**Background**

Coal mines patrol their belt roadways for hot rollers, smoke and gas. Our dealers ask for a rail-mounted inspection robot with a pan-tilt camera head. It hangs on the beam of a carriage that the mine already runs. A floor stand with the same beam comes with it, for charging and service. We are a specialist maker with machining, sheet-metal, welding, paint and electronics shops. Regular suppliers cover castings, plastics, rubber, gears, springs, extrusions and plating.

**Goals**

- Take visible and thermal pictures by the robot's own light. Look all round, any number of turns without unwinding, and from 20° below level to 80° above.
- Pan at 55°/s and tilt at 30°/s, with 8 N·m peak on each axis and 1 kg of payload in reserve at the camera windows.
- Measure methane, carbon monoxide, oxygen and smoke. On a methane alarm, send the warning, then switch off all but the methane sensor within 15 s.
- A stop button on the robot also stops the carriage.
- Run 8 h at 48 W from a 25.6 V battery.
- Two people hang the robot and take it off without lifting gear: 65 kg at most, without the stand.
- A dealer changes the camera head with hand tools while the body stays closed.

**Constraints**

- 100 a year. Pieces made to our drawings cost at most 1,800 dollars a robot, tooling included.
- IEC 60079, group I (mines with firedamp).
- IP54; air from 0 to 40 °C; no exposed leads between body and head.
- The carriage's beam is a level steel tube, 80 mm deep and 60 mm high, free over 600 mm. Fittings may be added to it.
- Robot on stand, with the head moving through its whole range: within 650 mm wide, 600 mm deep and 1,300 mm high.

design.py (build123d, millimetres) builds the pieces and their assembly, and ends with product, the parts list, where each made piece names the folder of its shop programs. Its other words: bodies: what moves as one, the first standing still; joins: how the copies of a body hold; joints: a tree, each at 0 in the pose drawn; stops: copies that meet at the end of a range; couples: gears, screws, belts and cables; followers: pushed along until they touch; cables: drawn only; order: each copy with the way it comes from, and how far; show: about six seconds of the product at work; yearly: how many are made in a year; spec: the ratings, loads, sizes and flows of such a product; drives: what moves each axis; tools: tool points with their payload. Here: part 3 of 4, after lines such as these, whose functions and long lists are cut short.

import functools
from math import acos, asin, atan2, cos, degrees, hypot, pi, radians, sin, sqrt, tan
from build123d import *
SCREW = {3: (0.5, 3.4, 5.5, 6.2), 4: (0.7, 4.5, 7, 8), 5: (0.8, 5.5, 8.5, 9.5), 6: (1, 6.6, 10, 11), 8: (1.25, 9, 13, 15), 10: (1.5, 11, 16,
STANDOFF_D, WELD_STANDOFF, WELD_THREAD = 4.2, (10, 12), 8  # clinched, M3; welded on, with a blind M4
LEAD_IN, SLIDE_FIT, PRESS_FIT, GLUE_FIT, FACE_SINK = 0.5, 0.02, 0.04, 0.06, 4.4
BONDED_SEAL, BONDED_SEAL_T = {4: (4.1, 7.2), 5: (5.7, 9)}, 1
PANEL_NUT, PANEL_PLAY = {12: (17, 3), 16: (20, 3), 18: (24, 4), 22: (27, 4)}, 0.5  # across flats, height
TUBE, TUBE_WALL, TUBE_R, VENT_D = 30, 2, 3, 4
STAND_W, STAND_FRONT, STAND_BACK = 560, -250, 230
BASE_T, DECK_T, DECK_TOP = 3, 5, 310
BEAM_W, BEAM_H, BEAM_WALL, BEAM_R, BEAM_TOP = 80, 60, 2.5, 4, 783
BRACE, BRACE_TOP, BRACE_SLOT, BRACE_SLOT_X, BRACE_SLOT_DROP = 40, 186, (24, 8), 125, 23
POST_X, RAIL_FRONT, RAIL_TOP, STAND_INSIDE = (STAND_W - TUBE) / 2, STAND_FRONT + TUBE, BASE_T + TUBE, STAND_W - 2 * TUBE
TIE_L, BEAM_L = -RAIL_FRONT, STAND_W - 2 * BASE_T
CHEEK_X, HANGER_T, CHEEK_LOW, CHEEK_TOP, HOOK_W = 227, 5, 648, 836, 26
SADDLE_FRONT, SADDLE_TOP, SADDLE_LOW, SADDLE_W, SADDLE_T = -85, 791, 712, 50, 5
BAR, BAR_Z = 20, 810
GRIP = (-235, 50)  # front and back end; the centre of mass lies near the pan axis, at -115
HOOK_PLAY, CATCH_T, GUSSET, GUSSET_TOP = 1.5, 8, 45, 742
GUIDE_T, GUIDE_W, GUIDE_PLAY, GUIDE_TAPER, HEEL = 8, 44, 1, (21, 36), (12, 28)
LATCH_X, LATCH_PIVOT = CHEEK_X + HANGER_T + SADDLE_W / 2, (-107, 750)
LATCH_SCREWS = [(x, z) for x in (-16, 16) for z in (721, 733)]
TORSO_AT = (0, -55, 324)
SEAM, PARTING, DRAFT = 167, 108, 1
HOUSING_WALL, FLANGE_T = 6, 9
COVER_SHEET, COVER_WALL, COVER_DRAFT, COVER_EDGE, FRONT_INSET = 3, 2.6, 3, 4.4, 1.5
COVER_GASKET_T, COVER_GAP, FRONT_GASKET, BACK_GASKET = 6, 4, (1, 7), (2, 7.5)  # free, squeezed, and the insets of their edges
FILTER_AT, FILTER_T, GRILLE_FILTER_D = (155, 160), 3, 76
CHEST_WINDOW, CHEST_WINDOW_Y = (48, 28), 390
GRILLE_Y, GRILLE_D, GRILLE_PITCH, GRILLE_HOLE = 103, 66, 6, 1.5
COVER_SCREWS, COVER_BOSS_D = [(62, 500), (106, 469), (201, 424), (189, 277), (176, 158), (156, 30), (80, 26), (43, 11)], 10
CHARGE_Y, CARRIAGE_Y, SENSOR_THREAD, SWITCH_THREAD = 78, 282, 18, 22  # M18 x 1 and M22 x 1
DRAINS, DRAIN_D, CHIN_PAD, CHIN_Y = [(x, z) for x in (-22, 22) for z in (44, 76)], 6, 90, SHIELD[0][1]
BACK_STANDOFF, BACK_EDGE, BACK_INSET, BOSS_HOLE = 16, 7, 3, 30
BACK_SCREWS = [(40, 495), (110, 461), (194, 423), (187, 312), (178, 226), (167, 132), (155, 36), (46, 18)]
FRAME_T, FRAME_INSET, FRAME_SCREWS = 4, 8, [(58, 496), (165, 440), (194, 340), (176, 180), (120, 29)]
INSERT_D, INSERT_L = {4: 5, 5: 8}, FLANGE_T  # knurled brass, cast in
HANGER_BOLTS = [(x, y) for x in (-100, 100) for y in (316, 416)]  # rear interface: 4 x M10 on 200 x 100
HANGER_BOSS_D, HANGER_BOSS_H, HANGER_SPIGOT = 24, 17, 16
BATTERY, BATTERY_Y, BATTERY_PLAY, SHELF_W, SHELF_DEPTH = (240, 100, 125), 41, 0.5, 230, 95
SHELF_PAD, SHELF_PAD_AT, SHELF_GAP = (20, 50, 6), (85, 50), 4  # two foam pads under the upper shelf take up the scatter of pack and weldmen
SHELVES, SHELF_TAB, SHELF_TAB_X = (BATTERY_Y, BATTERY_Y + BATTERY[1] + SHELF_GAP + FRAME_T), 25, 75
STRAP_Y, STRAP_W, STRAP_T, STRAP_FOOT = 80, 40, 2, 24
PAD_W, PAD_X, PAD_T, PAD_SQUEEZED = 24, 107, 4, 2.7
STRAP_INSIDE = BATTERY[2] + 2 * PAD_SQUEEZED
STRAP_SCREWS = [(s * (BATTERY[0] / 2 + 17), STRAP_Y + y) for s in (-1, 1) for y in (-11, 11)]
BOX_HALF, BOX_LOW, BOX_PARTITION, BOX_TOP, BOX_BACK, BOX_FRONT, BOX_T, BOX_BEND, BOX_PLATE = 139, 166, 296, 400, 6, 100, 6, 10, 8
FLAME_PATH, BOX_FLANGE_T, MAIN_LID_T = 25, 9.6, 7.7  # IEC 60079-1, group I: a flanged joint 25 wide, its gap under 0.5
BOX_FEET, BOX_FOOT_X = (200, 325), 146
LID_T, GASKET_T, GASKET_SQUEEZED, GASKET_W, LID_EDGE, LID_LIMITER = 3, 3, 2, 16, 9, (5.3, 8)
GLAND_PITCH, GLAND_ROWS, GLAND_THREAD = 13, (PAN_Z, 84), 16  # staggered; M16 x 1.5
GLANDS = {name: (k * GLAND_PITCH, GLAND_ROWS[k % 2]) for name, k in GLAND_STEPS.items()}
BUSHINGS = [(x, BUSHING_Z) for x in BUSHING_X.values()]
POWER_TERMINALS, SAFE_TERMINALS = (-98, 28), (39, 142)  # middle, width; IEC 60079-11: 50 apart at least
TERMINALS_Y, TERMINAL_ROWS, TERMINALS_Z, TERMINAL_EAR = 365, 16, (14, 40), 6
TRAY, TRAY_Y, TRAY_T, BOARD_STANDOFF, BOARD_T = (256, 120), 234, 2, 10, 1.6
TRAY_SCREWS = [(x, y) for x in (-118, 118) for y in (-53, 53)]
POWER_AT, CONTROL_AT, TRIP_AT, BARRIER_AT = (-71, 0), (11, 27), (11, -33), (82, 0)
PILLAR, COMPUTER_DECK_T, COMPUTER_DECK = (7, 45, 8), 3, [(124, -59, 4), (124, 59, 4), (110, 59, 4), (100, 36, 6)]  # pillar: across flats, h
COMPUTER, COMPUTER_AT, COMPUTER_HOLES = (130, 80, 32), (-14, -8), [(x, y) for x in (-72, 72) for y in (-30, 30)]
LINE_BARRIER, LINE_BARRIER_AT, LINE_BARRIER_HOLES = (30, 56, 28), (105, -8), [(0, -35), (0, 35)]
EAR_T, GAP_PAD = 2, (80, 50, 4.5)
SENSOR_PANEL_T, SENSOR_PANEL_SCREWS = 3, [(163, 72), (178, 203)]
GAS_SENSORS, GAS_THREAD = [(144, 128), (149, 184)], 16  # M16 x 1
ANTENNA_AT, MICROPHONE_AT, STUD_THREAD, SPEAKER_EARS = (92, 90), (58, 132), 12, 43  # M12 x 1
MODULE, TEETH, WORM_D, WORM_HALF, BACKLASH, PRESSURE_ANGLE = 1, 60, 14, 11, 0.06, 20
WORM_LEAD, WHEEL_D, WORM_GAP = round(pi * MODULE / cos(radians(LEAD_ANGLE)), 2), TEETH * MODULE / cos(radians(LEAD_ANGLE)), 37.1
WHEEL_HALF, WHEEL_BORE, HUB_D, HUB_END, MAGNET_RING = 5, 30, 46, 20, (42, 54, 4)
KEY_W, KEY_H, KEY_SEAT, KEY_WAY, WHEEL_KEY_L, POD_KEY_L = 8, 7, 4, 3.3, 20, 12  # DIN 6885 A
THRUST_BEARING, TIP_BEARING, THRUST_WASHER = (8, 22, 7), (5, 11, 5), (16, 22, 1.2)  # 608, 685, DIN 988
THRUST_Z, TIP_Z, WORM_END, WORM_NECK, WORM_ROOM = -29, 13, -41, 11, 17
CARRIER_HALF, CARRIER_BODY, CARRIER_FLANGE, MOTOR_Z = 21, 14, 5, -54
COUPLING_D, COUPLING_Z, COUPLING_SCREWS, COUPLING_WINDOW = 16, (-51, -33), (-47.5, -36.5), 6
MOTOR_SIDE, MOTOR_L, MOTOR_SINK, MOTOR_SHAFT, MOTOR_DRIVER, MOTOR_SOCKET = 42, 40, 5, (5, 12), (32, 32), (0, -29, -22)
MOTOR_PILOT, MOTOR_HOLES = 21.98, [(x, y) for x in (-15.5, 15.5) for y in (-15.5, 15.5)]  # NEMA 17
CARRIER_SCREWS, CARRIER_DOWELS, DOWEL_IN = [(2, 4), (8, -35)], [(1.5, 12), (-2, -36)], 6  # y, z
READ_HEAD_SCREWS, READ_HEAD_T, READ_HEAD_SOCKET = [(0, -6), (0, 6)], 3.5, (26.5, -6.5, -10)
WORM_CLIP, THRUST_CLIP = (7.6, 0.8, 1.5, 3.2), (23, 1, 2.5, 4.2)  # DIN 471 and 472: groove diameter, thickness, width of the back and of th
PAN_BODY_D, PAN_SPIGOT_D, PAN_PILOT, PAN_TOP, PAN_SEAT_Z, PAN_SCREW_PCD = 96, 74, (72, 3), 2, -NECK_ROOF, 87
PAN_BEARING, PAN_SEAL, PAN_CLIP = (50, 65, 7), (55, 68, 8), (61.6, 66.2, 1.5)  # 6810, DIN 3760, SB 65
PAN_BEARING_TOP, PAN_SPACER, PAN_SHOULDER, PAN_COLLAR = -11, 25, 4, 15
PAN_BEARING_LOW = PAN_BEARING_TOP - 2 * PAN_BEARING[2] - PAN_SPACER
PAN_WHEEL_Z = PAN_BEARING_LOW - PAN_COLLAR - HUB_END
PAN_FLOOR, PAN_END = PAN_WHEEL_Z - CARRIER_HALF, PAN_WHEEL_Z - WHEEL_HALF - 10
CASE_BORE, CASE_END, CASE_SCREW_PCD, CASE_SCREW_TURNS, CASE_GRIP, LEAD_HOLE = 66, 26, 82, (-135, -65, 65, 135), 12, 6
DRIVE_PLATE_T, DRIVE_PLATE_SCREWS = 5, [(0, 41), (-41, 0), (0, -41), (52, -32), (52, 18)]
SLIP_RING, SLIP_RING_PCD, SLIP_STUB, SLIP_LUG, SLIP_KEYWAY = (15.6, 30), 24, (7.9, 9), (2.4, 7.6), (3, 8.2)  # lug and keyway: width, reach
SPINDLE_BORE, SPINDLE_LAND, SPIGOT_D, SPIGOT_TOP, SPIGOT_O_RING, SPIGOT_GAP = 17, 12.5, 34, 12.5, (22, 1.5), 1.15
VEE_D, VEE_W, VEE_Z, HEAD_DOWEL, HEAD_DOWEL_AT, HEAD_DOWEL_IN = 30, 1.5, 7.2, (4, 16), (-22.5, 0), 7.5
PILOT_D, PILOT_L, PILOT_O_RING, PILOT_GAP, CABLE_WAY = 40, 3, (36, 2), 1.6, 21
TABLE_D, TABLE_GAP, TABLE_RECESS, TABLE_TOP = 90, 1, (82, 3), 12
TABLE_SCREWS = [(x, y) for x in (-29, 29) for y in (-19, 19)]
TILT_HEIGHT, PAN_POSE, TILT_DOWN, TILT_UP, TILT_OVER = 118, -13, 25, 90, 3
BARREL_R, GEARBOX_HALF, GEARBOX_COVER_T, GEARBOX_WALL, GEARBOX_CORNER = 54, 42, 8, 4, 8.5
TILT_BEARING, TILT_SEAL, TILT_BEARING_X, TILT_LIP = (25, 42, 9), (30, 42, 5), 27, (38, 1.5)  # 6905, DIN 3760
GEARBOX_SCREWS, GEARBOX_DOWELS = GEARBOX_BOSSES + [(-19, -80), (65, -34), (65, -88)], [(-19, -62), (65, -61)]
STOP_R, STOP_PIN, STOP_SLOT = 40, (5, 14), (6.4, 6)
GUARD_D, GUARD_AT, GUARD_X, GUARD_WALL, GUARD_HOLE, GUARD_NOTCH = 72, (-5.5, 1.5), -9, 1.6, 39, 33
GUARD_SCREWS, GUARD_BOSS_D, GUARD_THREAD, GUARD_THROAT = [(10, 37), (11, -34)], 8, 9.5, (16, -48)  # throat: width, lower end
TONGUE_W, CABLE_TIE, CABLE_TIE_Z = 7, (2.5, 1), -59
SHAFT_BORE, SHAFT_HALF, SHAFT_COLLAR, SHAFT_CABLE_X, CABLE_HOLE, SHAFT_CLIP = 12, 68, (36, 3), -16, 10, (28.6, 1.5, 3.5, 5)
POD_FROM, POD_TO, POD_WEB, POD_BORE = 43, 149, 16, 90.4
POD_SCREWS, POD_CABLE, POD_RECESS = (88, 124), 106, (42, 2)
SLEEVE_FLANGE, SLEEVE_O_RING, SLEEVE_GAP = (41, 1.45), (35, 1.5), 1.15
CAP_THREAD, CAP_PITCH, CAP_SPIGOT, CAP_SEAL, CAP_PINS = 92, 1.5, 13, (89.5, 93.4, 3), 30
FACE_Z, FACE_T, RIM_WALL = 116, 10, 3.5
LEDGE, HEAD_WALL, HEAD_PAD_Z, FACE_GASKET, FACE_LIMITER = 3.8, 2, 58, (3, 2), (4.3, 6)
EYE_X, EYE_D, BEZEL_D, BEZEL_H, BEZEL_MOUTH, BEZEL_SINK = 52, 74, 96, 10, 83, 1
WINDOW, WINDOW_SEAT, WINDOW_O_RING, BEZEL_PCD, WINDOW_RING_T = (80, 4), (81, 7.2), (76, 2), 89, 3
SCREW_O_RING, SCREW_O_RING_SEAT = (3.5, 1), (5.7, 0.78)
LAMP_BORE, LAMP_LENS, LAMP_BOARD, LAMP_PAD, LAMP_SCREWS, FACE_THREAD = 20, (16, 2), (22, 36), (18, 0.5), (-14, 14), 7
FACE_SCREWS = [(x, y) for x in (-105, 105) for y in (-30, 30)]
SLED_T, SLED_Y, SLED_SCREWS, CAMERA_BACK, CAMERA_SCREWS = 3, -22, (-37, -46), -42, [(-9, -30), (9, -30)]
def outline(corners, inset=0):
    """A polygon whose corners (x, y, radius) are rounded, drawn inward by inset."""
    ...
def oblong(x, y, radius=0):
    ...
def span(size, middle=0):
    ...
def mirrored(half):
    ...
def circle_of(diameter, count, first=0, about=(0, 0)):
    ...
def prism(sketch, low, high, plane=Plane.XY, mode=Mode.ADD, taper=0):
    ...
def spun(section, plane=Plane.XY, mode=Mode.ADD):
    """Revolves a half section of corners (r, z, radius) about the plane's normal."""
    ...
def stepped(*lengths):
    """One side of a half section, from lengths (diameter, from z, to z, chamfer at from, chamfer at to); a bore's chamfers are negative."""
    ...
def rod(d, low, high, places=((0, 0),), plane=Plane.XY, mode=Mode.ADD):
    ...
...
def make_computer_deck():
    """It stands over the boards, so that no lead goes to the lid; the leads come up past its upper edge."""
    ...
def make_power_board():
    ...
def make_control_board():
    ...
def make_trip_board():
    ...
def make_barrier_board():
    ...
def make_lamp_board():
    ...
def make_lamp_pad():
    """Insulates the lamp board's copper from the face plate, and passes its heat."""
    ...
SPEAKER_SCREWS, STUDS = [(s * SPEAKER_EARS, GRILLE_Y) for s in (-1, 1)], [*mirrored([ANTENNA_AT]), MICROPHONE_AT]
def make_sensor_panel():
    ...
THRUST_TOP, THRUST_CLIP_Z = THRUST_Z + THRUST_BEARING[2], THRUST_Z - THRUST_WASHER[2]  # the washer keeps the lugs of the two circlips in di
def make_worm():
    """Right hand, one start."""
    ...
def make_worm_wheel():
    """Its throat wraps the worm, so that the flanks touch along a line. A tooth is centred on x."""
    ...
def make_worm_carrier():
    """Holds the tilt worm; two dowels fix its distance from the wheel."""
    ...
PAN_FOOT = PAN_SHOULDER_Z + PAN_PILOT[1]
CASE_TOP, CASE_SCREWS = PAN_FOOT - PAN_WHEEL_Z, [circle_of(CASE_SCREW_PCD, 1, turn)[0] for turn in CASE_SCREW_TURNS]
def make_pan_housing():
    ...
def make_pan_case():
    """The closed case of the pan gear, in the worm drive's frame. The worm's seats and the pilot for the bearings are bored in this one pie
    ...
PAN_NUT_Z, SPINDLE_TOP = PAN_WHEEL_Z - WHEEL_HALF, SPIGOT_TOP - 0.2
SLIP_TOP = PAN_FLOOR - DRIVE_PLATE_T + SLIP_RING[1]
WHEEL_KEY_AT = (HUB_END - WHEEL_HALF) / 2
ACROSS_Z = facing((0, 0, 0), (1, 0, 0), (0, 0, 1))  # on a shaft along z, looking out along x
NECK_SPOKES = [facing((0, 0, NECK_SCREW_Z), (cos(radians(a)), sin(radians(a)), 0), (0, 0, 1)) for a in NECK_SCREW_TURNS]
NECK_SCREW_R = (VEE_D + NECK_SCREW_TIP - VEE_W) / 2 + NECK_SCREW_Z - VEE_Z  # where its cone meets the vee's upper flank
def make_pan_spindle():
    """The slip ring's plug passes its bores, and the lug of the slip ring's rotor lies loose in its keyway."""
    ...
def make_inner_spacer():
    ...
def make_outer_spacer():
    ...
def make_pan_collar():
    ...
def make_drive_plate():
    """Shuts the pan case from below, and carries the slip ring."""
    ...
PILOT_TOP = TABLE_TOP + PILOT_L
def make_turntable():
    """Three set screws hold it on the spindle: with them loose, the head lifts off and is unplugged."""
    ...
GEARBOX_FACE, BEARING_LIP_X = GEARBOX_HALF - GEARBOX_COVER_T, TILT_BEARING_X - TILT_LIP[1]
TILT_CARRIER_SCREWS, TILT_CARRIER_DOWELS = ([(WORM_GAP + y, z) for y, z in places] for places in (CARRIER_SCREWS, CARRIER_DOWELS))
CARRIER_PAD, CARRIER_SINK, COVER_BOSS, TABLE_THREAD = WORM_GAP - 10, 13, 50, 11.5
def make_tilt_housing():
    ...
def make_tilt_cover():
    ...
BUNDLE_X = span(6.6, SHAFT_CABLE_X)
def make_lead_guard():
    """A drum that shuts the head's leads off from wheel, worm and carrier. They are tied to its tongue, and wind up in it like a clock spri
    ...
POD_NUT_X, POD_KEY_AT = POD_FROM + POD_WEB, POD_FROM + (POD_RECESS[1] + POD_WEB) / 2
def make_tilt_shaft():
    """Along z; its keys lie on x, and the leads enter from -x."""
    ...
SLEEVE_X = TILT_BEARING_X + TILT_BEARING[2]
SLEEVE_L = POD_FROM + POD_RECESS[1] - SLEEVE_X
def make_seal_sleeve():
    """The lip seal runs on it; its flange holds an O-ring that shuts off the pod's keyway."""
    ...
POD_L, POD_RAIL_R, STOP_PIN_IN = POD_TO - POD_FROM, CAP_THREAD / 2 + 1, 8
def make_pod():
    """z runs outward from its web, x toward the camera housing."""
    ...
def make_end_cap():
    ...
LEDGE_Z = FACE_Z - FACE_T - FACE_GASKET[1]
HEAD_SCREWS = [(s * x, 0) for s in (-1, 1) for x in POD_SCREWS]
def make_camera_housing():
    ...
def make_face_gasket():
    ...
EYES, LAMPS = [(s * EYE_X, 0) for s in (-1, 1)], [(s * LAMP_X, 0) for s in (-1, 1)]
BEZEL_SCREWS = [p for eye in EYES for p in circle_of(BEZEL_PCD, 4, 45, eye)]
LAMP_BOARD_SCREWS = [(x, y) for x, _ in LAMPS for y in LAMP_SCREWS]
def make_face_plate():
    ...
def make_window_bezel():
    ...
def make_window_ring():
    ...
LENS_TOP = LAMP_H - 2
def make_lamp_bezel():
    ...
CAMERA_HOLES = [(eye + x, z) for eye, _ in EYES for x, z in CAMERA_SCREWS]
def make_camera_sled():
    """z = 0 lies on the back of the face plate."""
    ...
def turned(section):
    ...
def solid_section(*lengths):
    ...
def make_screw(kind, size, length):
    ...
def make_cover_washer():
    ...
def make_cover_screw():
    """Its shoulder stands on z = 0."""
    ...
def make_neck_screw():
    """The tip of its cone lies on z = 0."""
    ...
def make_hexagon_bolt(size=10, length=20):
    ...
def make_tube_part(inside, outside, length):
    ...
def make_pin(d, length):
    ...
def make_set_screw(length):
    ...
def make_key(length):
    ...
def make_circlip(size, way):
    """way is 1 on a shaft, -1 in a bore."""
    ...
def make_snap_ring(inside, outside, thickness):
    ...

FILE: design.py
def make_bearing_ring(size, outer):
    """The balls are drawn as a band on the outer ring, which runs in the inner ring's groove"""
    inside, outside, width = size
    race, balls = (round(inside + part * (outside - inside), 1) for part in (0.32, 0.15))
    band, groove = (span(0.4 * width + play, width / 2) for play in (0, 0.2))
    if outer:
        return turned(stepped((outside, 0, width, 0.3, 0.3), (race + 0.4, width, band[1]), (balls + 0.4, band[1], band[0]), (race + 0.4, band[0], 0)))
    return turned(stepped((race, 0, groove[0]), (balls, *groove), (race, groove[1], width), (inside, width, 0)))


def make_shaft_seal(size):
    """Its lip is drawn as it springs, 0.2 into the shaft."""
    shaft, outside, width = size
    return turned([(outside / 2, 0), (outside / 2, width), (shaft / 2 + 0.5, width), (shaft / 2 - 0.2, width / 3), (shaft / 2 + 0.6, 0.5), (shaft / 2 + 2, 0.5),
                   (shaft / 2 + 2, width - 1.5), (outside / 2 - 1.5, width - 1.5), (outside / 2 - 1.5, 0)])


def make_o_ring(inside, cord):
    with BuildPart() as ring:
        Torus((inside + cord) / 2, cord / 2)
    return ring.part


def make_lock_nut(thread, outside, width):
    with BuildPart() as nut:
        spun(stepped((outside, 0, width, 1.5, 0.5)) + stepped((thread, width, 0)))
        with PolarLocations(outside / 2, 4):
            Box(4, 5, 2 * width, mode=Mode.SUBTRACT)
    return nut.part


ROTOR = (22, -30, -10)


def make_motor():
    with BuildPart() as motor:
        with BuildSketch() as section:
            Rectangle(MOTOR_SIDE, MOTOR_SIDE)
            chamfer(section.vertices(), 4)
        extrude(amount=-MOTOR_L)
        rod(MOTOR_PILOT, 0, 2)
        block(span(MOTOR_DRIVER[0]), (MOTOR_SOCKET[1], -MOTOR_SIDE / 2), span(MOTOR_DRIVER[1], MOTOR_SOCKET[2]))
        bore(MOTOR_SHAFT[0] + 0.1, 3 - MOTOR_L, 2)
        bore(ROTOR[0] + 0.4, ROTOR[1] - 0.1, ROTOR[2] + 0.1)
        counterbored(3, MOTOR_SINK, MOTOR_L, below(-MOTOR_L), MOTOR_HOLES)
    return motor.part


def make_motor_rotor():
    return turned(solid_section((MOTOR_SHAFT[0], 3.1 - MOTOR_L, ROTOR[1]), ROTOR, (MOTOR_SHAFT[0], ROTOR[2], MOTOR_SHAFT[1], 0, 0.3)))


def make_coupling():
    step = WORM_END - 0.5
    with BuildPart() as coupling:
        spun(stepped((COUPLING_D, *COUPLING_Z, 0.3, 0.3)) + stepped((THRUST_BEARING[0], COUPLING_Z[1], step), (MOTOR_SHAFT[0], step, COUPLING_Z[0])))
        bore(3, 0, COUPLING_D / 2, [(0, z) for z in COUPLING_SCREWS], Plane.YZ)
    return coupling.part


def make_read_head():
    with BuildPart() as head:
        prism(outline([(-17, -6, 1), (-11, -10), (4, -10, 2), (4, 10, 2), (-11, 10), (-17, 6, 1)]), CARRIER_HALF, CARRIER_HALF + READ_HEAD_T, Plane.YZ)
        block((CARRIER_HALF, CARRIER_HALF + 8), span(7, READ_HEAD_SOCKET[1]), (READ_HEAD_SOCKET[2], -2))
        bore(SCREW[3][1], CARRIER_HALF, CARRIER_HALF + READ_HEAD_T, READ_HEAD_SCREWS, Plane.YZ)
    return head.part


SLIP_FLANGE = (30, 2.5)


def make_slip_ring():
    with BuildPart() as ring:
        spun(solid_section((SLIP_FLANGE[0], -SLIP_FLANGE[1], 0), (SLIP_RING[0], 0, SLIP_RING[1])))
        bore(SLIP_STUB[0] + 0.1, SLIP_RING[1] - 20, SLIP_RING[1])
        bore(SCREW[3][1], -SLIP_FLANGE[1], 0, circle_of(SLIP_RING_PCD, 3, 60))
    return ring.part


def make_slip_ring_rotor():
    with BuildPart() as rotor:
        spun(solid_section((SLIP_STUB[0], -19.9, SLIP_STUB[1])))
        block((0, SLIP_LUG[1]), span(SLIP_LUG[0]), (3, SLIP_STUB[1]))
    return rotor.part


SOCKET_FLANGE, SOCKET_L, NECK_PLUG, PLUG_NOSE = (16, 2), 8, (12, 30), (9, 4.5)  # the nose is M9 x 0.5


def make_neck_socket():
    mouth = -SOCKET_FLANGE[1]
    return turned([(0, SOCKET_L), *stepped((STUD_THREAD, SOCKET_L, 0, 0.5), (SOCKET_FLANGE[0], 0, mouth), (PLUG_NOSE[0], mouth, mouth + PLUG_NOSE[1] + 1)), (0, mouth + PLUG_NOSE[1] + 1)])


def make_neck_plug():
    """Its locking sleeve is drawn as one with it"""
    return turned(solid_section((NECK_PLUG[0], -NECK_PLUG[1], 0, 2), (PLUG_NOSE[0], 0, PLUG_NOSE[1], 0, 0.3)))


def make_pane(d, thickness):
    return turned(solid_section((d, 0, thickness)))


CAMERA_SIDE, CAMERA_Z = -2 * SLED_Y, (CAMERA_BACK - 1, CAMERA_BACK + 21)


def make_camera(lens):
    with BuildPart() as camera:
        prism(oblong(span(CAMERA_SIDE), span(CAMERA_SIDE), 3), *CAMERA_Z)
        spun([(0, CAMERA_Z[1]), *stepped((lens - 6, CAMERA_Z[1], -14), (lens, -14, -3, 0.5, 0.5), (lens - 6, -3, -5)), (0, -4)])
        bore(3, CAMERA_SIDE / 2 - 6, CAMERA_SIDE / 2, CAMERA_SCREWS, Plane.XZ)
    return camera.part


def make_battery():
    with BuildPart() as battery:
        block(span(BATTERY[0]), (0, BATTERY[1]), (0, BATTERY[2]))
        fillet(battery.edges(), 4)
    return battery.part


def make_module(size, holes):
    """A case on a base plate with ears."""
    width, height = (max(side, 2 * hole + 12) for side, hole in zip(size, holes[-1]))
    with BuildPart() as module:
        prism(oblong(span(size[0]), span(size[1]), 4), 0, size[2])
        prism(oblong(span(width), span(height), 4), 0, EAR_T)
        bore(SCREW[4][1], 0, EAR_T, holes)
    return module.part


def make_pillar():
    flats, high, length = PILLAR
    with BuildPart() as pillar:
        prism(hexagon(flats), 0, high)
        spun(solid_section((4, -length, 0, 0.4)))
        bore(4, high - length, high)
    return pillar.part


def make_terminal_block(width):
    """Both rows of plugs go in from the front."""
    with BuildPart() as terminals:
        block(span(width), span(2 * TERMINAL_ROWS), TERMINALS_Z)
        prism(oblong(span(width + 4 * TERMINAL_EAR), span(TERMINAL_ROWS), 2), TRAY_Z, TRAY_Z + EAR_T)
        bore(SCREW[4][1], TRAY_Z, TRAY_Z + EAR_T, mirrored([(width / 2 + TERMINAL_EAR, 0)]))
    return terminals.part


GLAND_H = 25


@functools.cache
def make_gland():
    with BuildPart() as gland:
        spun(solid_section((GLAND_THREAD, -8, 0), (15.2, 0, 5.5), (21.2, 5.5, GLAND_H, 0, 3)))
        prism(hexagon(19), 0, 3.5)
        bore(9.6, -8, GLAND_H)
    return gland.part


@functools.cache
def make_bushing():
    with BuildPart() as bushing:
        rod(GLAND_THREAD, -10, 0)
        prism(hexagon(19), 0, 5)
        bore(10, -10, 5)
    return bushing.part


GAS_BODY, STUD_L, FITTING_IN = (24, 25), 10, 22


def make_gas_sensor():
    return turned(solid_section((GAS_BODY[0], -GAS_BODY[1], 0, 1), (GAS_THREAD, 0, 9, 0, 1)))


def make_stud_part(d, high):
    return turned([(0, -STUD_L), *stepped((STUD_THREAD, -STUD_L, 0, 0.5)), (d / 2, 0), (d / 2, high, d / 8), (0, high)])


def make_speaker():
    with BuildPart() as speaker:
        spun([(0, 0), (22, 0), (22, 16), (GRILLE_D / 2, 30), (GRILLE_D / 2, 36), (GRILLE_D / 2 - 3, 36), (10, 24), (0, 26)])
        prism(oblong(span(2 * SPEAKER_EARS + 12), span(14), 4), 0, 2)
        bore(SCREW[4][1], 0, 2, mirrored([(SPEAKER_EARS, 0)]))
    return speaker.part


def make_slab(size):
    with BuildPart() as slab:
        prism(oblong(span(size[0]), span(size[1]), 1), -size[2], 0)
    return slab.part


def make_obstacle_sensor():
    return turned(solid_section((SENSOR_THREAD, -FITTING_IN, 0, 0.5), (32, 0, 5, 0, 1), (22, 5, 9, 0, 1)))


def make_isolator():
    with BuildPart() as switch:
        spun(solid_section((SWITCH_THREAD, -FITTING_IN, 0, 0.5), (30, 0, 6, 0, 1)))
        prism(oblong(span(8), span(26), 3), 6, 16)
    return switch.part


def make_stop_button():
    return turned([*solid_section((SWITCH_THREAD, -FITTING_IN, 0, 0.5), (29, 0, 5, 0, 1), (18, 5, 8))[:-1], (15, 8), (15, 14, 4), (0, 15)])


def make_capped_socket():
    return turned(solid_section((SENSOR_THREAD, -FITTING_IN, 0, 0.5), (24, 0, 3), (21, 3, 9, 0, 1)))


def make_grommet(length, hole=CABLE_HOLE):
    return turned(stepped((hole + 0.4, -length, 0, LEAD_IN), (hole + 4, 0, 1.5)) + stepped((hole - 2, 1.5, -length)))


def make_cable_tie():
    (width, band), inside = CABLE_TIE, (BUNDLE_X[0], GUARD_X)
    with BuildPart() as tie:
        prism(oblong((inside[0] - band, inside[1] + band), span(TONGUE_W + 2 * band), band), *span(width))
        block(inside, span(TONGUE_W), span(width), Mode.SUBTRACT)
        block((GUARD_X, GUARD_X + 4), span(4.5), span(4.5))
    return tie.part


def make_boss_grommet():
    """Its groove starts on z = 0."""
    lip = BOSS_HOLE + 4
    return turned(stepped((lip, -2, 0, 1), (BOSS_HOLE + 0.4, 0, COVER_WALL), (lip, COVER_WALL, COVER_WALL + 2, 0, 1)) + stepped((HANGER_BOSS_D - 0.6, COVER_WALL + 2, -2, -1, -1)))


def make_drain_valve(length=9):
    """Its slit lips are drawn as one tip"""
    return turned([(0, -length), *stepped((DRAIN_D + 0.4, -length, 0, LEAD_IN), (DRAIN_D + 4, 0, 1.5), (DRAIN_D, 1.5, 4, 0, 2)), (0, 4)])


@functools.cache
def make_panel_nut(size):
    with BuildPart() as nut:
        prism(hexagon(PANEL_NUT[size][0]), 0, PANEL_NUT[size][1])
        bore(size, 0, PANEL_NUT[size][1])
    return nut.part


def make_nylon_insert_nut():
    with BuildPart() as nut:
        prism(hexagon(7), 0, 3.2)
        spun(solid_section((6.6, 3.2, 5, 0, 0.5)))
        bore(4, 0, 5)
    return nut.part


def make_bonded_seal(size):
    return make_tube_part(*BONDED_SEAL[size], BONDED_SEAL_T)


@functools.cache
def make_weld_standoff():
    with BuildPart() as standoff:
        rod(WELD_STANDOFF[0], 0, WELD_STANDOFF[1])
        bore(4, WELD_STANDOFF[1] - WELD_THREAD, WELD_STANDOFF[1])
    return standoff.part


# ---------------------------------------------------------------- places

def seat(origin, normal=(0, 0, 1), x_dir=(1, 0, 0)):
    return facing(origin, normal, x_dir).location


def at(frame, places, z=0, turn=Location()):
    return [frame * Pos(x, y, z) * turn for x, y in places]


X, Y, Z = Vector(1, 0, 0), Vector(0, 1, 0), Vector(0, 0, 1)
SIDES, OVER = (-1, 1), Rot(X=180)
TORSO = Location(TORSO_AT, (90, 0, 0))
PAN = TORSO * NECK_FACE.location
TABLE = PAN * Rot(Z=PAN_POSE)
NECK = TABLE * Pos(Z=TILT_HEIGHT)
HEAD = NECK * Rot(X=90 + TILT_DOWN)
FACE = HEAD * Pos(Z=FACE_Z - FACE_T)
ENDS = [HEAD * seat((0, 0, 0), s * X, Z) for s in SIDES]  # z runs out along the tilt shaft
SEATS = [NECK * seat((0, 0, 0), s * X, Y) for s in SIDES]
DRIVES = [PAN * seat((WORM_GAP, 0, PAN_WHEEL_Z), Y, Z), NECK * Pos(Y=WORM_GAP)]
WHEELS = [TABLE * Pos(Z=PAN_WHEEL_Z), ENDS[1]]
WORMS = [drive * Rot(Z=-90 - TEETH * wheel_turn) for drive, wheel_turn in zip(DRIVES, (PAN_POSE, 180 + TILT_DOWN))]
COUPLINGS = [DRIVES[0] * Rot(Z=180), DRIVES[1]]
LATCHES = [Pos(s * LATCH_X, *LATCH_PIVOT) for s in SIDES]
TRAY_Z, LID_Z, PANEL_Z = BOX_BACK + BOX_T + WELD_STANDOFF[1], BOX_FRONT + BOX_FLANGE_T, SEAM + SENSOR_PANEL_T
COMPUTER_Z = TRAY_Z + TRAY_T + PILLAR[1] + COMPUTER_DECK_T
ON_TRAY, ON_DECK = TORSO * Pos(0, TRAY_Y, TRAY_Z), TORSO * Pos(0, TRAY_Y, COMPUTER_Z)
SIDE_FITTINGS = [TORSO * flank(side, y).location for side, y, _ in FITTINGS]
CHEST = TORSO * chest_spot(0, CHEST_WINDOW_Y, COVER_WALL + 0.1).location
CHEST_GLASS, DISPLAY = (CHEST_WINDOW[0] + 12, CHEST_WINDOW[1] + 12, 2), (CHEST_WINDOW[0] + 8, CHEST_WINDOW[1] + 8, 8)
WINDOW_Z, LAMP_BACK = (WINDOW_SEAT[1] - WINDOW[1]) / 2, -LAMP_PAD[1] - BOARD_T
PAN_BEARINGS = [PAN * Pos(Z=z) for z in (PAN_BEARING_LOW, PAN_BEARING_TOP - PAN_BEARING[2])]
PAN_NUT, POD_NUT = (25, 38, 7), (20, 32, 6)  # KM5, KM4


def across_box(y):
    """The place of a plate that stands across the box, with its upper face at height y."""
    return TORSO * seat((0, y, 0), -Y)


if __name__ == "__main__":
    assembly = Compound(children=[
        Location() * make_stand_base(),  # Stand base-1
        *[seat((s * POST_X, RAIL_FRONT, BASE_T + TUBE / 2), Y) * make_stand_rail() for s in SIDES],  # Stand rail
        *[seat((s * POST_X, STAND_FRONT + TUBE / 2, BASE_T), Z, -X) * make_stand_leg() for s in SIDES],  # Stand leg
        *[seat((s * POST_X, TUBE / 2, RAIL_TOP), Z, -X) * make_stand_post() for s in SIDES],  # Stand post
        *[seat((s * POST_X, -TIE_L, DECK_TOP - DECK_T - TUBE / 2), Y, -X) * make_stand_tie() for s in SIDES],  # Stand tie
        seat((-STAND_INSIDE / 2, TUBE / 2, BASE_T + TUBE / 2), X, Z) * make_stand_cross_tube(),  # Stand cross tube-1
        Pos(Z=BRACE_TOP) * make_stand_brace(),  # Stand brace-1
        Pos(Z=DECK_TOP - DECK_T) * make_stand_deck(),  # Stand deck-1
        seat((-BEAM_L / 2, BEAM_W / 2, BEAM_TOP - BEAM_H / 2), X, Y) * make_stand_beam(),  # Stand beam-1
        *[seat((s * BEAM_L / 2, BEAM_W / 2, BEAM_TOP - BEAM_H / 2), s * X, Y) * make_beam_cap() for s in SIDES],  # Beam cap
        *[seat((s * LATCH_X - CATCH_T / 2, 0, BOW_Z), X, Y) * make_latch_catch() for s in SIDES],  # Latch catch
        *[seat((s * (CHEEK_X - GUIDE_PLAY), -GUIDE_T * (s < 0), BEAM_TOP), -s * Y, s * X) * make_hanger_guide() for s in SIDES],  # Hanger guide
        *[seat((s * (CHEEK_X - GUIDE_PLAY) - GUIDE_T * (s > 0), BEAM_W, BEAM_TOP), X, Y) * make_lock_lug() for s in SIDES],  # Lock lug

        *[seat((x, 0, BEAM_TOP), X, Y) * make_hanger_cheek() for x in (-CHEEK_X - HANGER_T, CHEEK_X)],  # Hanger cheek
        *[Pos(s * LATCH_X, SADDLE_FRONT, SADDLE_TOP) * make_hanger_saddle() for s in SIDES],  # Hanger saddle
        *[seat((s * (CHEEK_X + HANGER_T), SADDLE_FRONT + SADDLE_T, GUSSET_TOP - HANGER_T * (s > 0)), s * Z, s * X) * make_saddle_gusset() for s in SIDES],  # Saddle gusset
        seat((-CHEEK_X, 0, BAR_Z), X, Y) * make_hanger_tie(),  # Hanger tie-1
        *[seat((s * (CHEEK_X + HANGER_T / 2), GRIP[0], CHEEK_TOP + BAR / 2), Y, -X) * make_cheek_grip() for s in SIDES],  # Cheek grip
        *[seat((s * (CHEEK_X + HANGER_T / 2), y, CHEEK_TOP + BAR / 2), out) * make_grip_cap() for y, out in zip(GRIP, (-Y, Y)) for s in SIDES],  # Grip cap
        TORSO * Pos(Z=-FRAME_T - HANGER_BOSS_H - HANGER_T) * make_hanger_plate(),  # Hanger plate-1
        *[p * make_tube_part(10.5, 20, 2) for p in at(TORSO, HANGER_BOLTS, -FRAME_T - HANGER_BOSS_H - HANGER_T, OVER)],  # Hanger washer
        *[p * make_hexagon_bolt() for p in at(TORSO, HANGER_BOLTS, -FRAME_T - HANGER_BOSS_H - HANGER_T - 2, OVER)],  # Hanger bolt
        *[p * make_latch_base() for p in LATCHES],  # Latch base
        *[p * make_latch_lever() for p in LATCHES],  # Latch lever
        *[p * make_latch_grip() for p in LATCHES],  # Latch grip
        *[p * make_latch_bow() for p in LATCHES],  # Latch bow
        *[seat((s * LATCH_X + x, SADDLE_FRONT - 3, z), -Y) * make_screw("button", 5, 8) for s in SIDES for x, z in LATCH_SCREWS],  # Latch screw
        *[seat((s * (CHEEK_X + HANGER_T), LOCK_SCREW_AT[0], BEAM_TOP + LOCK_SCREW_AT[1]), s * X, Y) * make_screw("cap", 8, 16) for s in SIDES],  # Lock screw

        TORSO * make_torso_housing(),  # Torso housing-1
        TORSO * make_torso_rim(),  # Torso rim-1
        PAN * make_neck_ring(),  # Neck ring-1
        *[TORSO * piece for piece in inserts(4)],  # Front insert
        *[TORSO * piece for piece in inserts(5)],  # Frame insert
        *[TORSO * chin(x, z).location * make_drain_valve() for x, z in DRAINS],  # Drain valve
        TORSO * Pos(Z=SEAM + (COVER_GAP - COVER_GASKET_T) / 2) * make_front_gasket(),  # Front gasket-1
        TORSO * make_front_cover(),  # Front cover-1
        *[TORSO * chest_spot(x, y, COVER_WALL).location * make_cover_screw() for x, y in mirrored(COVER_SCREWS)],  # Cover screw
        *[TORSO * chest_spot(x, y, COVER_WALL).location * make_cover_washer() for x, y in mirrored(COVER_SCREWS)],  # Cover washer
        *[TORSO * chest_spot(s * FILTER_AT[0], FILTER_AT[1], COVER_WALL + FILTER_T / 2).location * Rot(Y=90 - 90 * s) * Pos(Z=-FILTER_T / 2) * make_vent_filter() for s in SIDES],  # Vent filter
        TORSO * chest_spot(0, GRILLE_Y, COVER_WALL + FILTER_T).location * make_grille_filter(),  # Grille filter-1
        CHEST * make_slab(CHEST_GLASS),  # Chest glass-1
        CHEST * Pos(Z=-CHEST_GLASS[2]) * make_slab(DISPLAY),  # Display-1
        TORSO * Pos(Z=-(COVER_GAP + COVER_GASKET_T) / 2) * make_back_gasket(),  # Back gasket-1
        TORSO * Rot(Y=180) * make_back_cover(),  # Back cover-1
        *[p * make_boss_grommet() for p in at(TORSO, HANGER_BOLTS, -BACK_STANDOFF, OVER)],  # Boss grommet
        *[p * make_cover_screw() for p in at(TORSO, mirrored(BACK_SCREWS), -BACK_STANDOFF, OVER)],  # Back screw
        *[p * make_cover_washer() for p in at(TORSO, mirrored(BACK_SCREWS), -BACK_STANDOFF, OVER)],  # Back washer
        *[p * make_obstacle_sensor() for p in SIDE_FITTINGS[:2]],  # Obstacle sensor
        SIDE_FITTINGS[2] * make_isolator(),  # Isolator-1
        SIDE_FITTINGS[3] * make_stop_button(),  # Stop button-1
        SIDE_FITTINGS[4] * make_capped_socket(),  # Charge socket-1
        SIDE_FITTINGS[5] * make_capped_socket(),  # Carriage socket-1
        *[SIDE_FITTINGS[k] * Pos(Z=-HOUSING_WALL) * OVER * make_panel_nut(SENSOR_THREAD) for k in (0, 1, 4, 5)],  # Fitting nut
        *[SIDE_FITTINGS[k] * Pos(Z=-HOUSING_WALL) * OVER * make_panel_nut(SWITCH_THREAD) for k in (2, 3)],  # Switch nut

        TORSO * Pos(Z=-FRAME_T) * make_inner_frame(),  # Inner frame-1
        *[p * make_screw("cap", 5, 12) for p in at(TORSO, mirrored(FRAME_SCREWS), -FRAME_T, OVER)],  # Frame screw
        *[p * make_hanger_boss() for p in at(TORSO, HANGER_BOLTS, -FRAME_T, OVER)],  # Hanger boss
        *[p * make_weld_standoff() for p in at(TORSO, mirrored(BACK_SCREWS), -FRAME_T, OVER)],  # Back standoff
        *[across_box(y) * make_battery_shelf() for y in SHELVES],  # Battery shelf
        *[p * make_shelf_pad() for p in at(across_box(SHELVES[1]), mirrored([SHELF_PAD_AT]), FRAME_T)],  # Shelf pad
        TORSO * Pos(0, BATTERY_Y, PAD_SQUEEZED) * make_battery(),  # Battery-1
        *[TORSO * Pos(s * PAD_X, STRAP_Y, z) * make_battery_pad() for z in (STRAP_INSIDE - PAD_T, 0) for s in SIDES],  # Battery pad
        TORSO * Pos(Y=STRAP_Y) * make_battery_strap(),  # Battery strap-1
        *[p * make_screw("cap", 4, 6) for p in at(TORSO, STRAP_SCREWS, STRAP_T)],  # Strap screw

        TORSO * Pos(Z=BOX_BACK) * make_box_body(),  # Box body-1
        across_box(BOX_LOW + BOX_T) * make_box_floor(),  # Box floor-1
        across_box(BOX_PARTITION + BOX_PLATE) * make_box_partition(),  # Box partition-1
        across_box(BOX_TOP) * make_gland_plate(),  # Gland plate-1
        TORSO * Pos(Z=BOX_FRONT) * make_box_flange(),  # Box flange-1
        *[TORSO * Pos(Y=y) * make_box_foot() for y in BOX_FEET],  # Box foot
        *[p * make_screw("cap", 6, 10) for p in at(TORSO, [(s * BOX_FOOT_X, y) for s in SIDES for y in BOX_FEET], -FRAME_T, OVER)],  # Box screw
        *[p * make_weld_standoff() for p in at(TORSO, BOX_STANDOFFS, BOX_BACK + BOX_T)],  # Box standoff
        *[p * make_gland() for p in at(across_box(BOX_TOP), GLANDS.values(), 0, OVER)],  # Gland
        *[p * make_bushing() for p in at(across_box(BOX_PARTITION + BOX_PLATE), BUSHINGS, 0, OVER)],  # Bushing
        TORSO * Pos(POWER_TERMINALS[0], TERMINALS_Y) * make_terminal_block(POWER_TERMINALS[1]),  # Terminal block-1
        TORSO * Pos(SAFE_TERMINALS[0], TERMINALS_Y) * make_terminal_block(SAFE_TERMINALS[1]),  # Safe terminal block-1
        *[p * make_screw("cap", 4, 8) for p in at(TORSO, TERMINAL_EARS, TRAY_Z + EAR_T)],  # Block screw
        ON_TRAY * make_board_tray(),  # Board tray-1
        *[p * make_pillar() for p in at(ON_TRAY, TRAY_SCREWS, TRAY_T)],  # Pillar
        *[p * make_tube_part(3, STANDOFF_D, BOARD_STANDOFF) for p in at(ON_TRAY, BOARD_POSTS)],  # Board standoff
        ON_TRAY * Pos(*POWER_AT, BOARD_STANDOFF) * make_power_board(),  # Power board-1
        ON_TRAY * Pos(*CONTROL_AT, BOARD_STANDOFF) * make_control_board(),  # Control board-1
        ON_TRAY * Pos(*TRIP_AT, BOARD_STANDOFF) * make_trip_board(),  # Trip board-1
        ON_TRAY * Pos(*BARRIER_AT, BOARD_STANDOFF) * make_barrier_board(),  # Barrier board-1
        *[p * make_screw("cap", 3, 8) for p in at(ON_TRAY, BOARD_POSTS, BOARD_STANDOFF + BOARD_T)],  # Board screw
        ON_DECK * Pos(Z=-COMPUTER_DECK_T) * make_computer_deck(),  # Computer deck-1
        *[p * make_screw("cap", 4, 8) for p in at(ON_DECK, TRAY_SCREWS)],  # Deck screw
        ON_DECK * Pos(*COMPUTER_AT) * make_module(COMPUTER, COMPUTER_HOLES),  # Computer-1
        ON_DECK * Pos(*COMPUTER_AT, COMPUTER[2] + GAP_PAD[2]) * make_slab(GAP_PAD),  # Gap pad-1
        ON_DECK * Pos(*LINE_BARRIER_AT) * make_module(LINE_BARRIER, LINE_BARRIER_HOLES),  # Ethernet barrier-1
        *[p * make_screw("cap", 4, 12) for p in at(ON_DECK, DECK_SCREWS, -COMPUTER_DECK_T, OVER)],  # Computer screw
        *[p * make_nylon_insert_nut() for p in at(ON_DECK, DECK_SCREWS, EAR_T)],  # Computer nut
        TORSO * Pos(Z=LID_Z) * make_main_lid(),  # Main lid-1
        *[p * make_screw("cap", 6, 16) for p in at(TORSO, MAIN_SCREWS, LID_Z + MAIN_LID_T)],  # Main lid screw

        TORSO * Pos(Z=LID_Z + (GASKET_SQUEEZED - GASKET_T) / 2) * make_terminal_gasket(),  # Terminal gasket-1
        *[p * make_tube_part(*LID_LIMITER, GASKET_SQUEEZED) for p in at(TORSO, TERMINAL_SCREWS, LID_Z)],  # Lid limiter
        TORSO * Pos(Z=LID_Z + GASKET_SQUEEZED) * make_terminal_lid(),  # Terminal lid-1
        *[p * make_screw("cap", 5, 12) for p in at(TORSO, TERMINAL_SCREWS, LID_Z + GASKET_SQUEEZED + LID_T)],  # Lid screw

        TORSO * Pos(Z=SEAM) * make_sensor_panel(),  # Sensor panel-1
        *[p * make_screw("cap", 4, 10) for p in at(TORSO, mirrored(SENSOR_PANEL_SCREWS), PANEL_Z)],  # Panel screw
        TORSO * Pos(-GAS_SENSORS[1][0], GAS_SENSORS[1][1], SEAM) * make_gas_sensor(),  # Methane sensor-1
        TORSO * Pos(-GAS_SENSORS[0][0], GAS_SENSORS[0][1], SEAM) * make_gas_sensor(),  # Oxygen sensor-1
        TORSO * Pos(*GAS_SENSORS[1], SEAM) * make_gas_sensor(),  # Smoke sensor-1
        TORSO * Pos(*GAS_SENSORS[0], SEAM) * make_gas_sensor(),  # Carbon monoxide sensor-1
        *[p * make_stud_part(30, 14) for p in at(TORSO, mirrored([ANTENNA_AT]), PANEL_Z)],  # Antenna
        TORSO * Pos(*MICROPHONE_AT, PANEL_Z) * make_stud_part(16, 12),  # Microphone-1
        TORSO * Pos(0, GRILLE_Y, PANEL_Z) * make_speaker(),  # Speaker-1
        *[p * make_screw("cap", 4, 12) for p in at(TORSO, SPEAKER_SCREWS, PANEL_Z + 2)],  # Speaker screw
        *[p * make_nylon_insert_nut() for p in at(TORSO, SPEAKER_SCREWS, SEAM, OVER)],  # Speaker nut
        *[p * make_panel_nut(GAS_THREAD) for p in at(TORSO, mirrored(GAS_SENSORS), PANEL_Z)],  # Sensor nut
        *[p * make_panel_nut(STUD_THREAD) for p in at(TORSO, STUDS, SEAM, OVER)],  # Stud nut

        DRIVES[0] * make_pan_case(),  # Pan case-1
        DRIVES[1] * make_worm_carrier(),  # Worm carrier-1
        *[p * make_worm() for p in WORMS],  # Worm
        *[p * Pos(Z=THRUST_Z) * make_bearing_ring(THRUST_BEARING, False) for p in DRIVES],  # Thrust bearing inner
        *[p * Pos(Z=THRUST_Z) * make_bearing_ring(THRUST_BEARING, True) for p in DRIVES],  # Thrust bearing outer
        *[p * Pos(Z=TIP_Z) * make_bearing_ring(TIP_BEARING, False) for p in DRIVES],  # Tip bearing inner
        *[p * Pos(Z=TIP_Z) * make_bearing_ring(TIP_BEARING, True) for p in DRIVES],  # Tip bearing outer
        *[p * Pos(Z=THRUST_Z) * OVER * make_circlip(WORM_CLIP, 1) for p in DRIVES],  # Worm circlip
        *[p * Pos(Z=THRUST_CLIP_Z) * make_tube_part(THRUST_WASHER[0], THRUST_WASHER[1] - 0.1, THRUST_WASHER[2]) for p in DRIVES],  # Thrust washer
        *[p * Pos(Z=THRUST_CLIP_Z) * OVER * make_circlip(THRUST_CLIP, -1) for p in DRIVES],  # Thrust circlip
        *[p * make_coupling() for p in COUPLINGS],  # Coupling
        *[p * seat((d / 2 + 4, 0, z), X, Y) * make_set_screw(4) for p in COUPLINGS for d, z in zip((MOTOR_SHAFT[0], THRUST_BEARING[0]), COUPLING_SCREWS)],  # Coupling screw
        *[p * Pos(Z=MOTOR_Z) * make_motor() for p in DRIVES],  # Motor
        *[p * Pos(Z=MOTOR_Z) * make_motor_rotor() for p in DRIVES],  # Motor rotor
        *[p * make_screw("cap", 3, MOTOR_L) for drive in DRIVES for p in at(drive, MOTOR_HOLES, MOTOR_Z - MOTOR_L + MOTOR_SINK, OVER)],  # Motor screw
        *[p * make_read_head() for p in DRIVES],  # Read head
        *[p * make_screw("cap", 3, 8) for drive in DRIVES for p in at(drive * Plane.YZ.location, READ_HEAD_SCREWS, CARRIER_HALF + READ_HEAD_T)],  # Read head screw
        *[p * make_worm_wheel() for p in WHEELS],  # Worm wheel
        *[p * Pos(Z=HUB_END - MAGNET_RING[2]) * make_tube_part(*MAGNET_RING) for p in WHEELS],  # Magnet ring
        *[p * ACROSS_Z.location * Pos(WHEEL_KEY_AT, 0, WHEEL_BORE / 2 - KEY_SEAT) * make_key(WHEEL_KEY_L) for p in WHEELS],  # Wheel key

        PAN * make_pan_housing(),  # Pan housing-1
        *[p * make_screw("sunk", 5, 25) for p in at(PAN, PAN_SCREWS)],  # Pan screw
        *[p * make_bearing_ring(PAN_BEARING, False) for p in PAN_BEARINGS],  # Pan bearing inner
        *[p * make_bearing_ring(PAN_BEARING, True) for p in PAN_BEARINGS],  # Pan bearing outer
        PAN * Pos(Z=PAN_BEARING_LOW + PAN_BEARING[2]) * make_inner_spacer(),  # Inner spacer-1
        PAN * Pos(Z=PAN_BEARING_LOW + PAN_BEARING[2]) * make_outer_spacer(),  # Outer spacer-1
        PAN * Pos(Z=PAN_BEARING_TOP) * make_snap_ring(*PAN_CLIP),  # Pan circlip-1
        PAN * Pos(Z=PAN_TOP - PAN_SEAL[2]) * make_shaft_seal(PAN_SEAL),  # Pan seal-1
        TABLE * make_pan_spindle(),  # Pan spindle-1
        TABLE * Pos(Z=PAN_BEARING_LOW - PAN_COLLAR) * make_pan_collar(),  # Pan collar-1
        TABLE * Pos(Z=PAN_NUT_Z) * OVER * make_lock_nut(*PAN_NUT),  # Pan nut-1
        PAN * Pos(Z=PAN_FLOOR - DRIVE_PLATE_T) * make_drive_plate(),  # Drive plate-1
        *[p * make_screw("cap", 4, 12) for p in at(PAN, DRIVE_PLATE_SCREWS, PAN_FLOOR - DRIVE_PLATE_T, OVER)],  # Drive plate screw
        *[p * make_screw("cap", 4, 20) for p in at(PAN, CASE_SCREWS, PAN_FOOT - CASE_GRIP, OVER)],  # Pan case screw
        DRIVES[0] * Pos(*READ_HEAD_SOCKET[:2], MOTOR_Z) * OVER * make_grommet(8, LEAD_HOLE),  # Case grommet-1
        PAN * Pos(Z=PAN_FLOOR - DRIVE_PLATE_T) * make_slip_ring(),  # Slip ring-1
        TABLE * Pos(Z=SLIP_TOP) * make_slip_ring_rotor(),  # Slip ring rotor-1
        *[p * make_screw("cap", 3, 8) for p in at(PAN, circle_of(SLIP_RING_PCD, 3, 60), PAN_FLOOR - DRIVE_PLATE_T - SLIP_FLANGE[1], OVER)],  # Slip ring screw
        TABLE * make_turntable(),  # Turntable-1
        *[TABLE * spoke.location * Pos(Z=NECK_SCREW_R) * make_neck_screw() for spoke in NECK_SPOKES],  # Spindle screw
        TABLE * Pos(*HEAD_DOWEL_AT, TABLE_RECESS[1] - HEAD_DOWEL_IN) * make_pin(*HEAD_DOWEL),  # Head dowel-1
        TABLE * Pos(Z=SPIGOT_TOP - SPIGOT_GAP / 2) * make_o_ring(*SPIGOT_O_RING),  # Spigot O-ring-1
        TABLE * Pos(Z=SPIGOT_TOP) * make_neck_socket(),  # Neck socket-1
        TABLE * Pos(Z=PILOT_TOP) * make_panel_nut(STUD_THREAD),  # Socket nut-1
        TABLE * Pos(Z=SPIGOT_TOP - SOCKET_FLANGE[1]) * make_neck_plug(),  # Neck plug-1
        *[p * make_screw("sunk", 5, 16) for p in at(TABLE, TABLE_SCREWS, TABLE_RECESS[1], OVER)],  # Table screw
        TABLE * Pos(Z=PILOT_TOP + PILOT_GAP / 2) * make_o_ring(*PILOT_O_RING),  # Pilot O-ring-1

        NECK * make_tilt_housing(),  # Tilt housing-1
        NECK * make_tilt_cover(),  # Tilt cover-1
        *[p * make_screw("cap", 4, 12) for p in at(SEATS[1], GEARBOX_SCREWS, GEARBOX_HALF - FACE_SINK)],  # Gearbox screw
        *[p * make_pin(4, 12) for p in at(SEATS[1], GEARBOX_DOWELS, GEARBOX_FACE - 8)],  # Gearbox dowel
        *[p * make_pin(4, 26) for p in at(SEATS[1], TILT_CARRIER_DOWELS, DOWEL_IN - CARRIER_HALF, OVER)],  # Carrier dowel
        *[p * make_bonded_seal(4) for p in at(SEATS[1], TILT_CARRIER_SCREWS, CARRIER_SINK - GEARBOX_HALF, OVER)],  # Carrier screw seal
        *[p * make_screw("cap", 4, 14) for p in at(SEATS[1], TILT_CARRIER_SCREWS, CARRIER_SINK - BONDED_SEAL_T - GEARBOX_HALF, OVER)],  # Tilt carrier screw
        *[p * Pos(Z=TILT_BEARING_X) * make_bearing_ring(TILT_BEARING, False) for p in SEATS],  # Tilt bearing inner
        *[p * Pos(Z=TILT_BEARING_X) * make_bearing_ring(TILT_BEARING, True) for p in SEATS],  # Tilt bearing outer
        *[p * Pos(Z=GEARBOX_HALF - LEAD_IN - TILT_SEAL[2]) * make_shaft_seal(TILT_SEAL) for p in SEATS],  # Tilt seal
        NECK * make_lead_guard(),  # Lead guard-1
        *[p * make_screw("cap", 3, 25) for p in at(SEATS[1], GUARD_SCREWS, GUARD_X)],  # Guard screw
        NECK * Pos(Z=CABLE_TIE_Z) * make_cable_tie(),  # Cable tie-1
        ENDS[1] * make_tilt_shaft(),  # Tilt shaft-1
        ENDS[1] * Pos(Z=HUB_END) * make_circlip(SHAFT_CLIP, 1),  # Shaft circlip-1
        HEAD * Pos(SHAFT_CABLE_X, 0, -WHEEL_BORE / 2) * OVER * make_grommet(9),  # Shaft grommet-1
        *[p * Pos(Z=SLEEVE_X) * make_seal_sleeve() for p in ENDS],  # Seal sleeve
        *[p * Pos(Z=SLEEVE_X + SLEEVE_L - SLEEVE_GAP / 2) * make_o_ring(*SLEEVE_O_RING) for p in ENDS],  # Sleeve O-ring
        *[p * ACROSS_Z.location * Pos(POD_KEY_AT, 0, TILT_BEARING[0] / 2 - KEY_SEAT) * make_key(POD_KEY_L) for p in ENDS],  # Pod key
        *[p * Pos(Z=POD_FROM) * make_pod() for p in ENDS],  # Pod
        ENDS[0] * Pos(STOP_R, 0, POD_FROM + STOP_PIN_IN - STOP_PIN[1]) * make_pin(*STOP_PIN),  # Stop pin-1
        *[p * Pos(Z=POD_NUT_X) * make_lock_nut(*POD_NUT) for p in ENDS],  # Pod nut
        *[p * Pos(Z=POD_TO) * make_end_cap() for p in ENDS],  # End cap
        *[p * Pos(Z=POD_TO - CAP_SEAL[2] / 2) * make_o_ring(89, 2.5) for p in ENDS],  # Cap O-ring

        HEAD * make_camera_housing(),  # Camera housing-1
        *[p * make_bonded_seal(5) for p in at(HEAD, HEAD_SCREWS, HEAD_PAD_Z)],  # Head screw seal
        *[p * make_screw("cap", 5, 12) for p in at(HEAD, HEAD_SCREWS, HEAD_PAD_Z + BONDED_SEAL_T)],  # Head screw
        *[p * make_grommet(15) for p in at(HEAD, [(s * POD_CABLE, 0) for s in SIDES], BARREL_R + HEAD_WALL)],  # Grommet
        FACE * Pos(Z=-sum(FACE_GASKET) / 2) * make_face_gasket(),  # Face gasket-1
        *[p * make_tube_part(*FACE_LIMITER, FACE_GASKET[1]) for p in at(HEAD, FACE_SCREWS, LEDGE_Z)],  # Face limiter
        FACE * make_face_plate(),  # Face plate-1
        *[p * make_screw("cap", 4, 16) for p in at(FACE, FACE_SCREWS, FACE_T - FACE_SINK)],  # Face screw
        *[p * make_window_bezel() for p in at(FACE, EYES, FACE_T)],  # Window bezel
        FACE * Pos(*EYES[0], WINDOW_Z) * make_pane(*WINDOW),  # Glass window-1
        FACE * Pos(*EYES[1], WINDOW_Z) * make_pane(*WINDOW),  # Germanium window-1
        *[p * make_o_ring(*WINDOW_O_RING) for z in (WINDOW_SEAT[1] - WINDOW_Z / 2, WINDOW_Z / 2) for p in at(FACE, EYES, z)],  # Window O-ring
        *[p * make_window_ring() for p in at(FACE, EYES, -WINDOW_RING_T)],  # Window ring
        *[p * make_screw("cap", 3, 16) for p in at(FACE, BEZEL_SCREWS, -WINDOW_RING_T, OVER)],  # Window screw
        *[p * make_o_ring(*SCREW_O_RING) for p in at(FACE, BEZEL_SCREWS, FACE_T - BEZEL_SINK - SCREW_O_RING_SEAT[1] / 2)],  # Screw O-ring
        *[p * make_lamp_bezel() for p in at(FACE, LAMPS, FACE_T)],  # Lamp bezel
        *[p * make_pane(*LAMP_LENS) for p in at(FACE, LAMPS, FACE_T + LENS_TOP - LAMP_LENS[1])],  # Lamp lens
        *[p * make_lamp_pad() for p in at(FACE, LAMPS, -LAMP_PAD[1])],  # Lamp pad
        *[p * make_lamp_board() for p in at(FACE, LAMPS, LAMP_BACK)],  # Lamp board
        *[p * make_screw("cap", 3, 8) for p in at(FACE, LAMP_BOARD_SCREWS, LAMP_BACK, OVER)],  # Lamp screw
        FACE * make_camera_sled(),  # Camera sled-1
        *[p * make_screw("cap", 3, 8) for p in at(FACE, [(0, y) for y in SLED_SCREWS], -SLED_T, OVER)],  # Sled screw
        FACE * Pos(*EYES[0]) * make_camera(34),  # Visible camera-1
        FACE * Pos(*EYES[1]) * make_camera(40),  # Thermal camera-1
        *[p * make_screw("cap", 3, 8) for p in at(FACE * Plane.XZ.location, CAMERA_HOLES, SLED_T - SLED_Y)],  # Camera screw
    ])


# ---------------------------------------------------------------- pieces

YELLOW, GREY, DARK = "#e2c418 paint", "#8e9393 paint", "#2b2d2e paint"
# IEC 60079-0, group I: no enclosure is of light alloy. Aluminium is only for pieces that lie wholly inside one.
STEEL, STAINLESS, BAR_ALUMINIUM, SHEET_ALUMINIUM = "mild steel S235", "stainless steel 304", "aluminium 6061-T6", "aluminium 5052-H32"
BOX_STEEL, RESIN = "structural steel S355", "cast polyurethane"


def made(names, material, finish, **words):
    return {name: {"folder": name.lower().replace(" ", "_"), "material": material, "finish": finish, **words} for name in names.split(", ")}


def bought(names, what, finish=None, material=None, grams=None, **words):
    known = {"bought": what, "finish": finish, "material": material, "grams": grams, **words}
    return {name: {key: value for key, value in known.items() if value} for name in names.split(", ")}


def thread(male, d, pitch, start, end, places=((0, 0),), plane=Plane.XY):
    return [{"male": male, "d": d, "pitch": pitch, "from": list(plane.from_local_coords((x, y, start))), "to": list(plane.from_local_coords((x, y, end)))} for x, y in places]


def unit(fixed, moving, what, grams, finish="steel", **words):
    return bought(fixed, what, finish, "steel", grams[0], **words) | bought(moving, what, "steel", "steel", grams[1])


def panel_nut(name, size):
    return bought(name, f"panel nut M{size}x1", "brass", "brass", threads=thread(False, size, 1, 0, PANEL_NUT[size][1]))


def insert(name, size):
    return bought(name, f"knurled brass insert M{size}x{INSERT_L}, {INSERT_D[size]} across, for casting in", "brass", "brass", threads=thread(False, size, SCREW[size][0], INSERT_L, 0))


def on_panel(name, what, grams, d, start, end, pitch=1):
    return bought(name, what, "#1f2123 plastic", "PA6", grams, threads=thread(True, d, pitch, start, end))


PIECES = {
    **made("Stand base, Stand rail, Stand leg, Stand post, Stand tie, Stand cross tube, Stand brace, Stand deck, Stand beam, Beam cap, Latch catch, Hanger guide, Lock lug", STEEL, "#dfdc12 paint"),
    **made("Hanger cheek, Hanger saddle, Saddle gusset, Hanger tie, Cheek grip, Grip cap, Hanger plate", STEEL, GREY),  # the tie is marked in paint as no handhold; the mark isn't drawn
    **made("Inner frame, Hanger boss, Battery shelf, Gland plate, Box foot, Terminal lid", STEEL, GREY),
    **made("Box body, Box floor, Box partition, Box flange, Main lid", BOX_STEEL, GREY),
    **made("Battery strap, Board tray", STEEL, "zinc steel"),
    **made("Front cover, Back cover", "ABS V0", YELLOW),  # the carbon-filled antistatic grade, under dissipative paint: below 1 gigaohm to the housing, IEC 60079-0
    **made("Torso housing, Torso rim", RESIN, GREY),  # the rigid, glass-filled, flame-retardant and antistatic grade, under dissipative paint: below 1 gigaohm to the frame
    **made("Camera housing", STAINLESS, GREY),
    **made("Vent filter, Grille filter, Battery pad, Shelf pad", "foam", "#2a1a16 plastic"),
    **made("Terminal gasket, Face gasket", "foam", "black rubber"),  # closed-cell EPDM
    **made("Front gasket, Back gasket", "foam", "grey rubber"),  # conductive closed-cell EPDM, on seats left bare, so that they earth the covers
    **made("Lamp pad", "silicone", "grey rubber"),  # ceramic-filled on glass cloth, 2 W/m K
    **made("Trip board, Power board, Control board, Barrier board, Lamp board", "FR4", "green plastic"),
    **made("Sensor panel, Drive plate, Computer deck", SHEET_ALUMINIUM, "aluminium"),
    **made("Worm carrier, Pan case", BAR_ALUMINIUM, "aluminium"),
    **made("Lead guard", "ASA", "black plastic"),
    **made("Worm", "alloy steel 42CrMo4", "steel"),
    # The bare seats and threads of the mild steel pieces are greased as they are fitted, and their joint faces laid on sealant.
    **made("Neck ring, Pan housing, Face plate, Lamp bezel", STEEL, GREY),
    **made("Window bezel", STEEL, GREY, inside=DARK),
    **made("Turntable", STEEL, DARK),
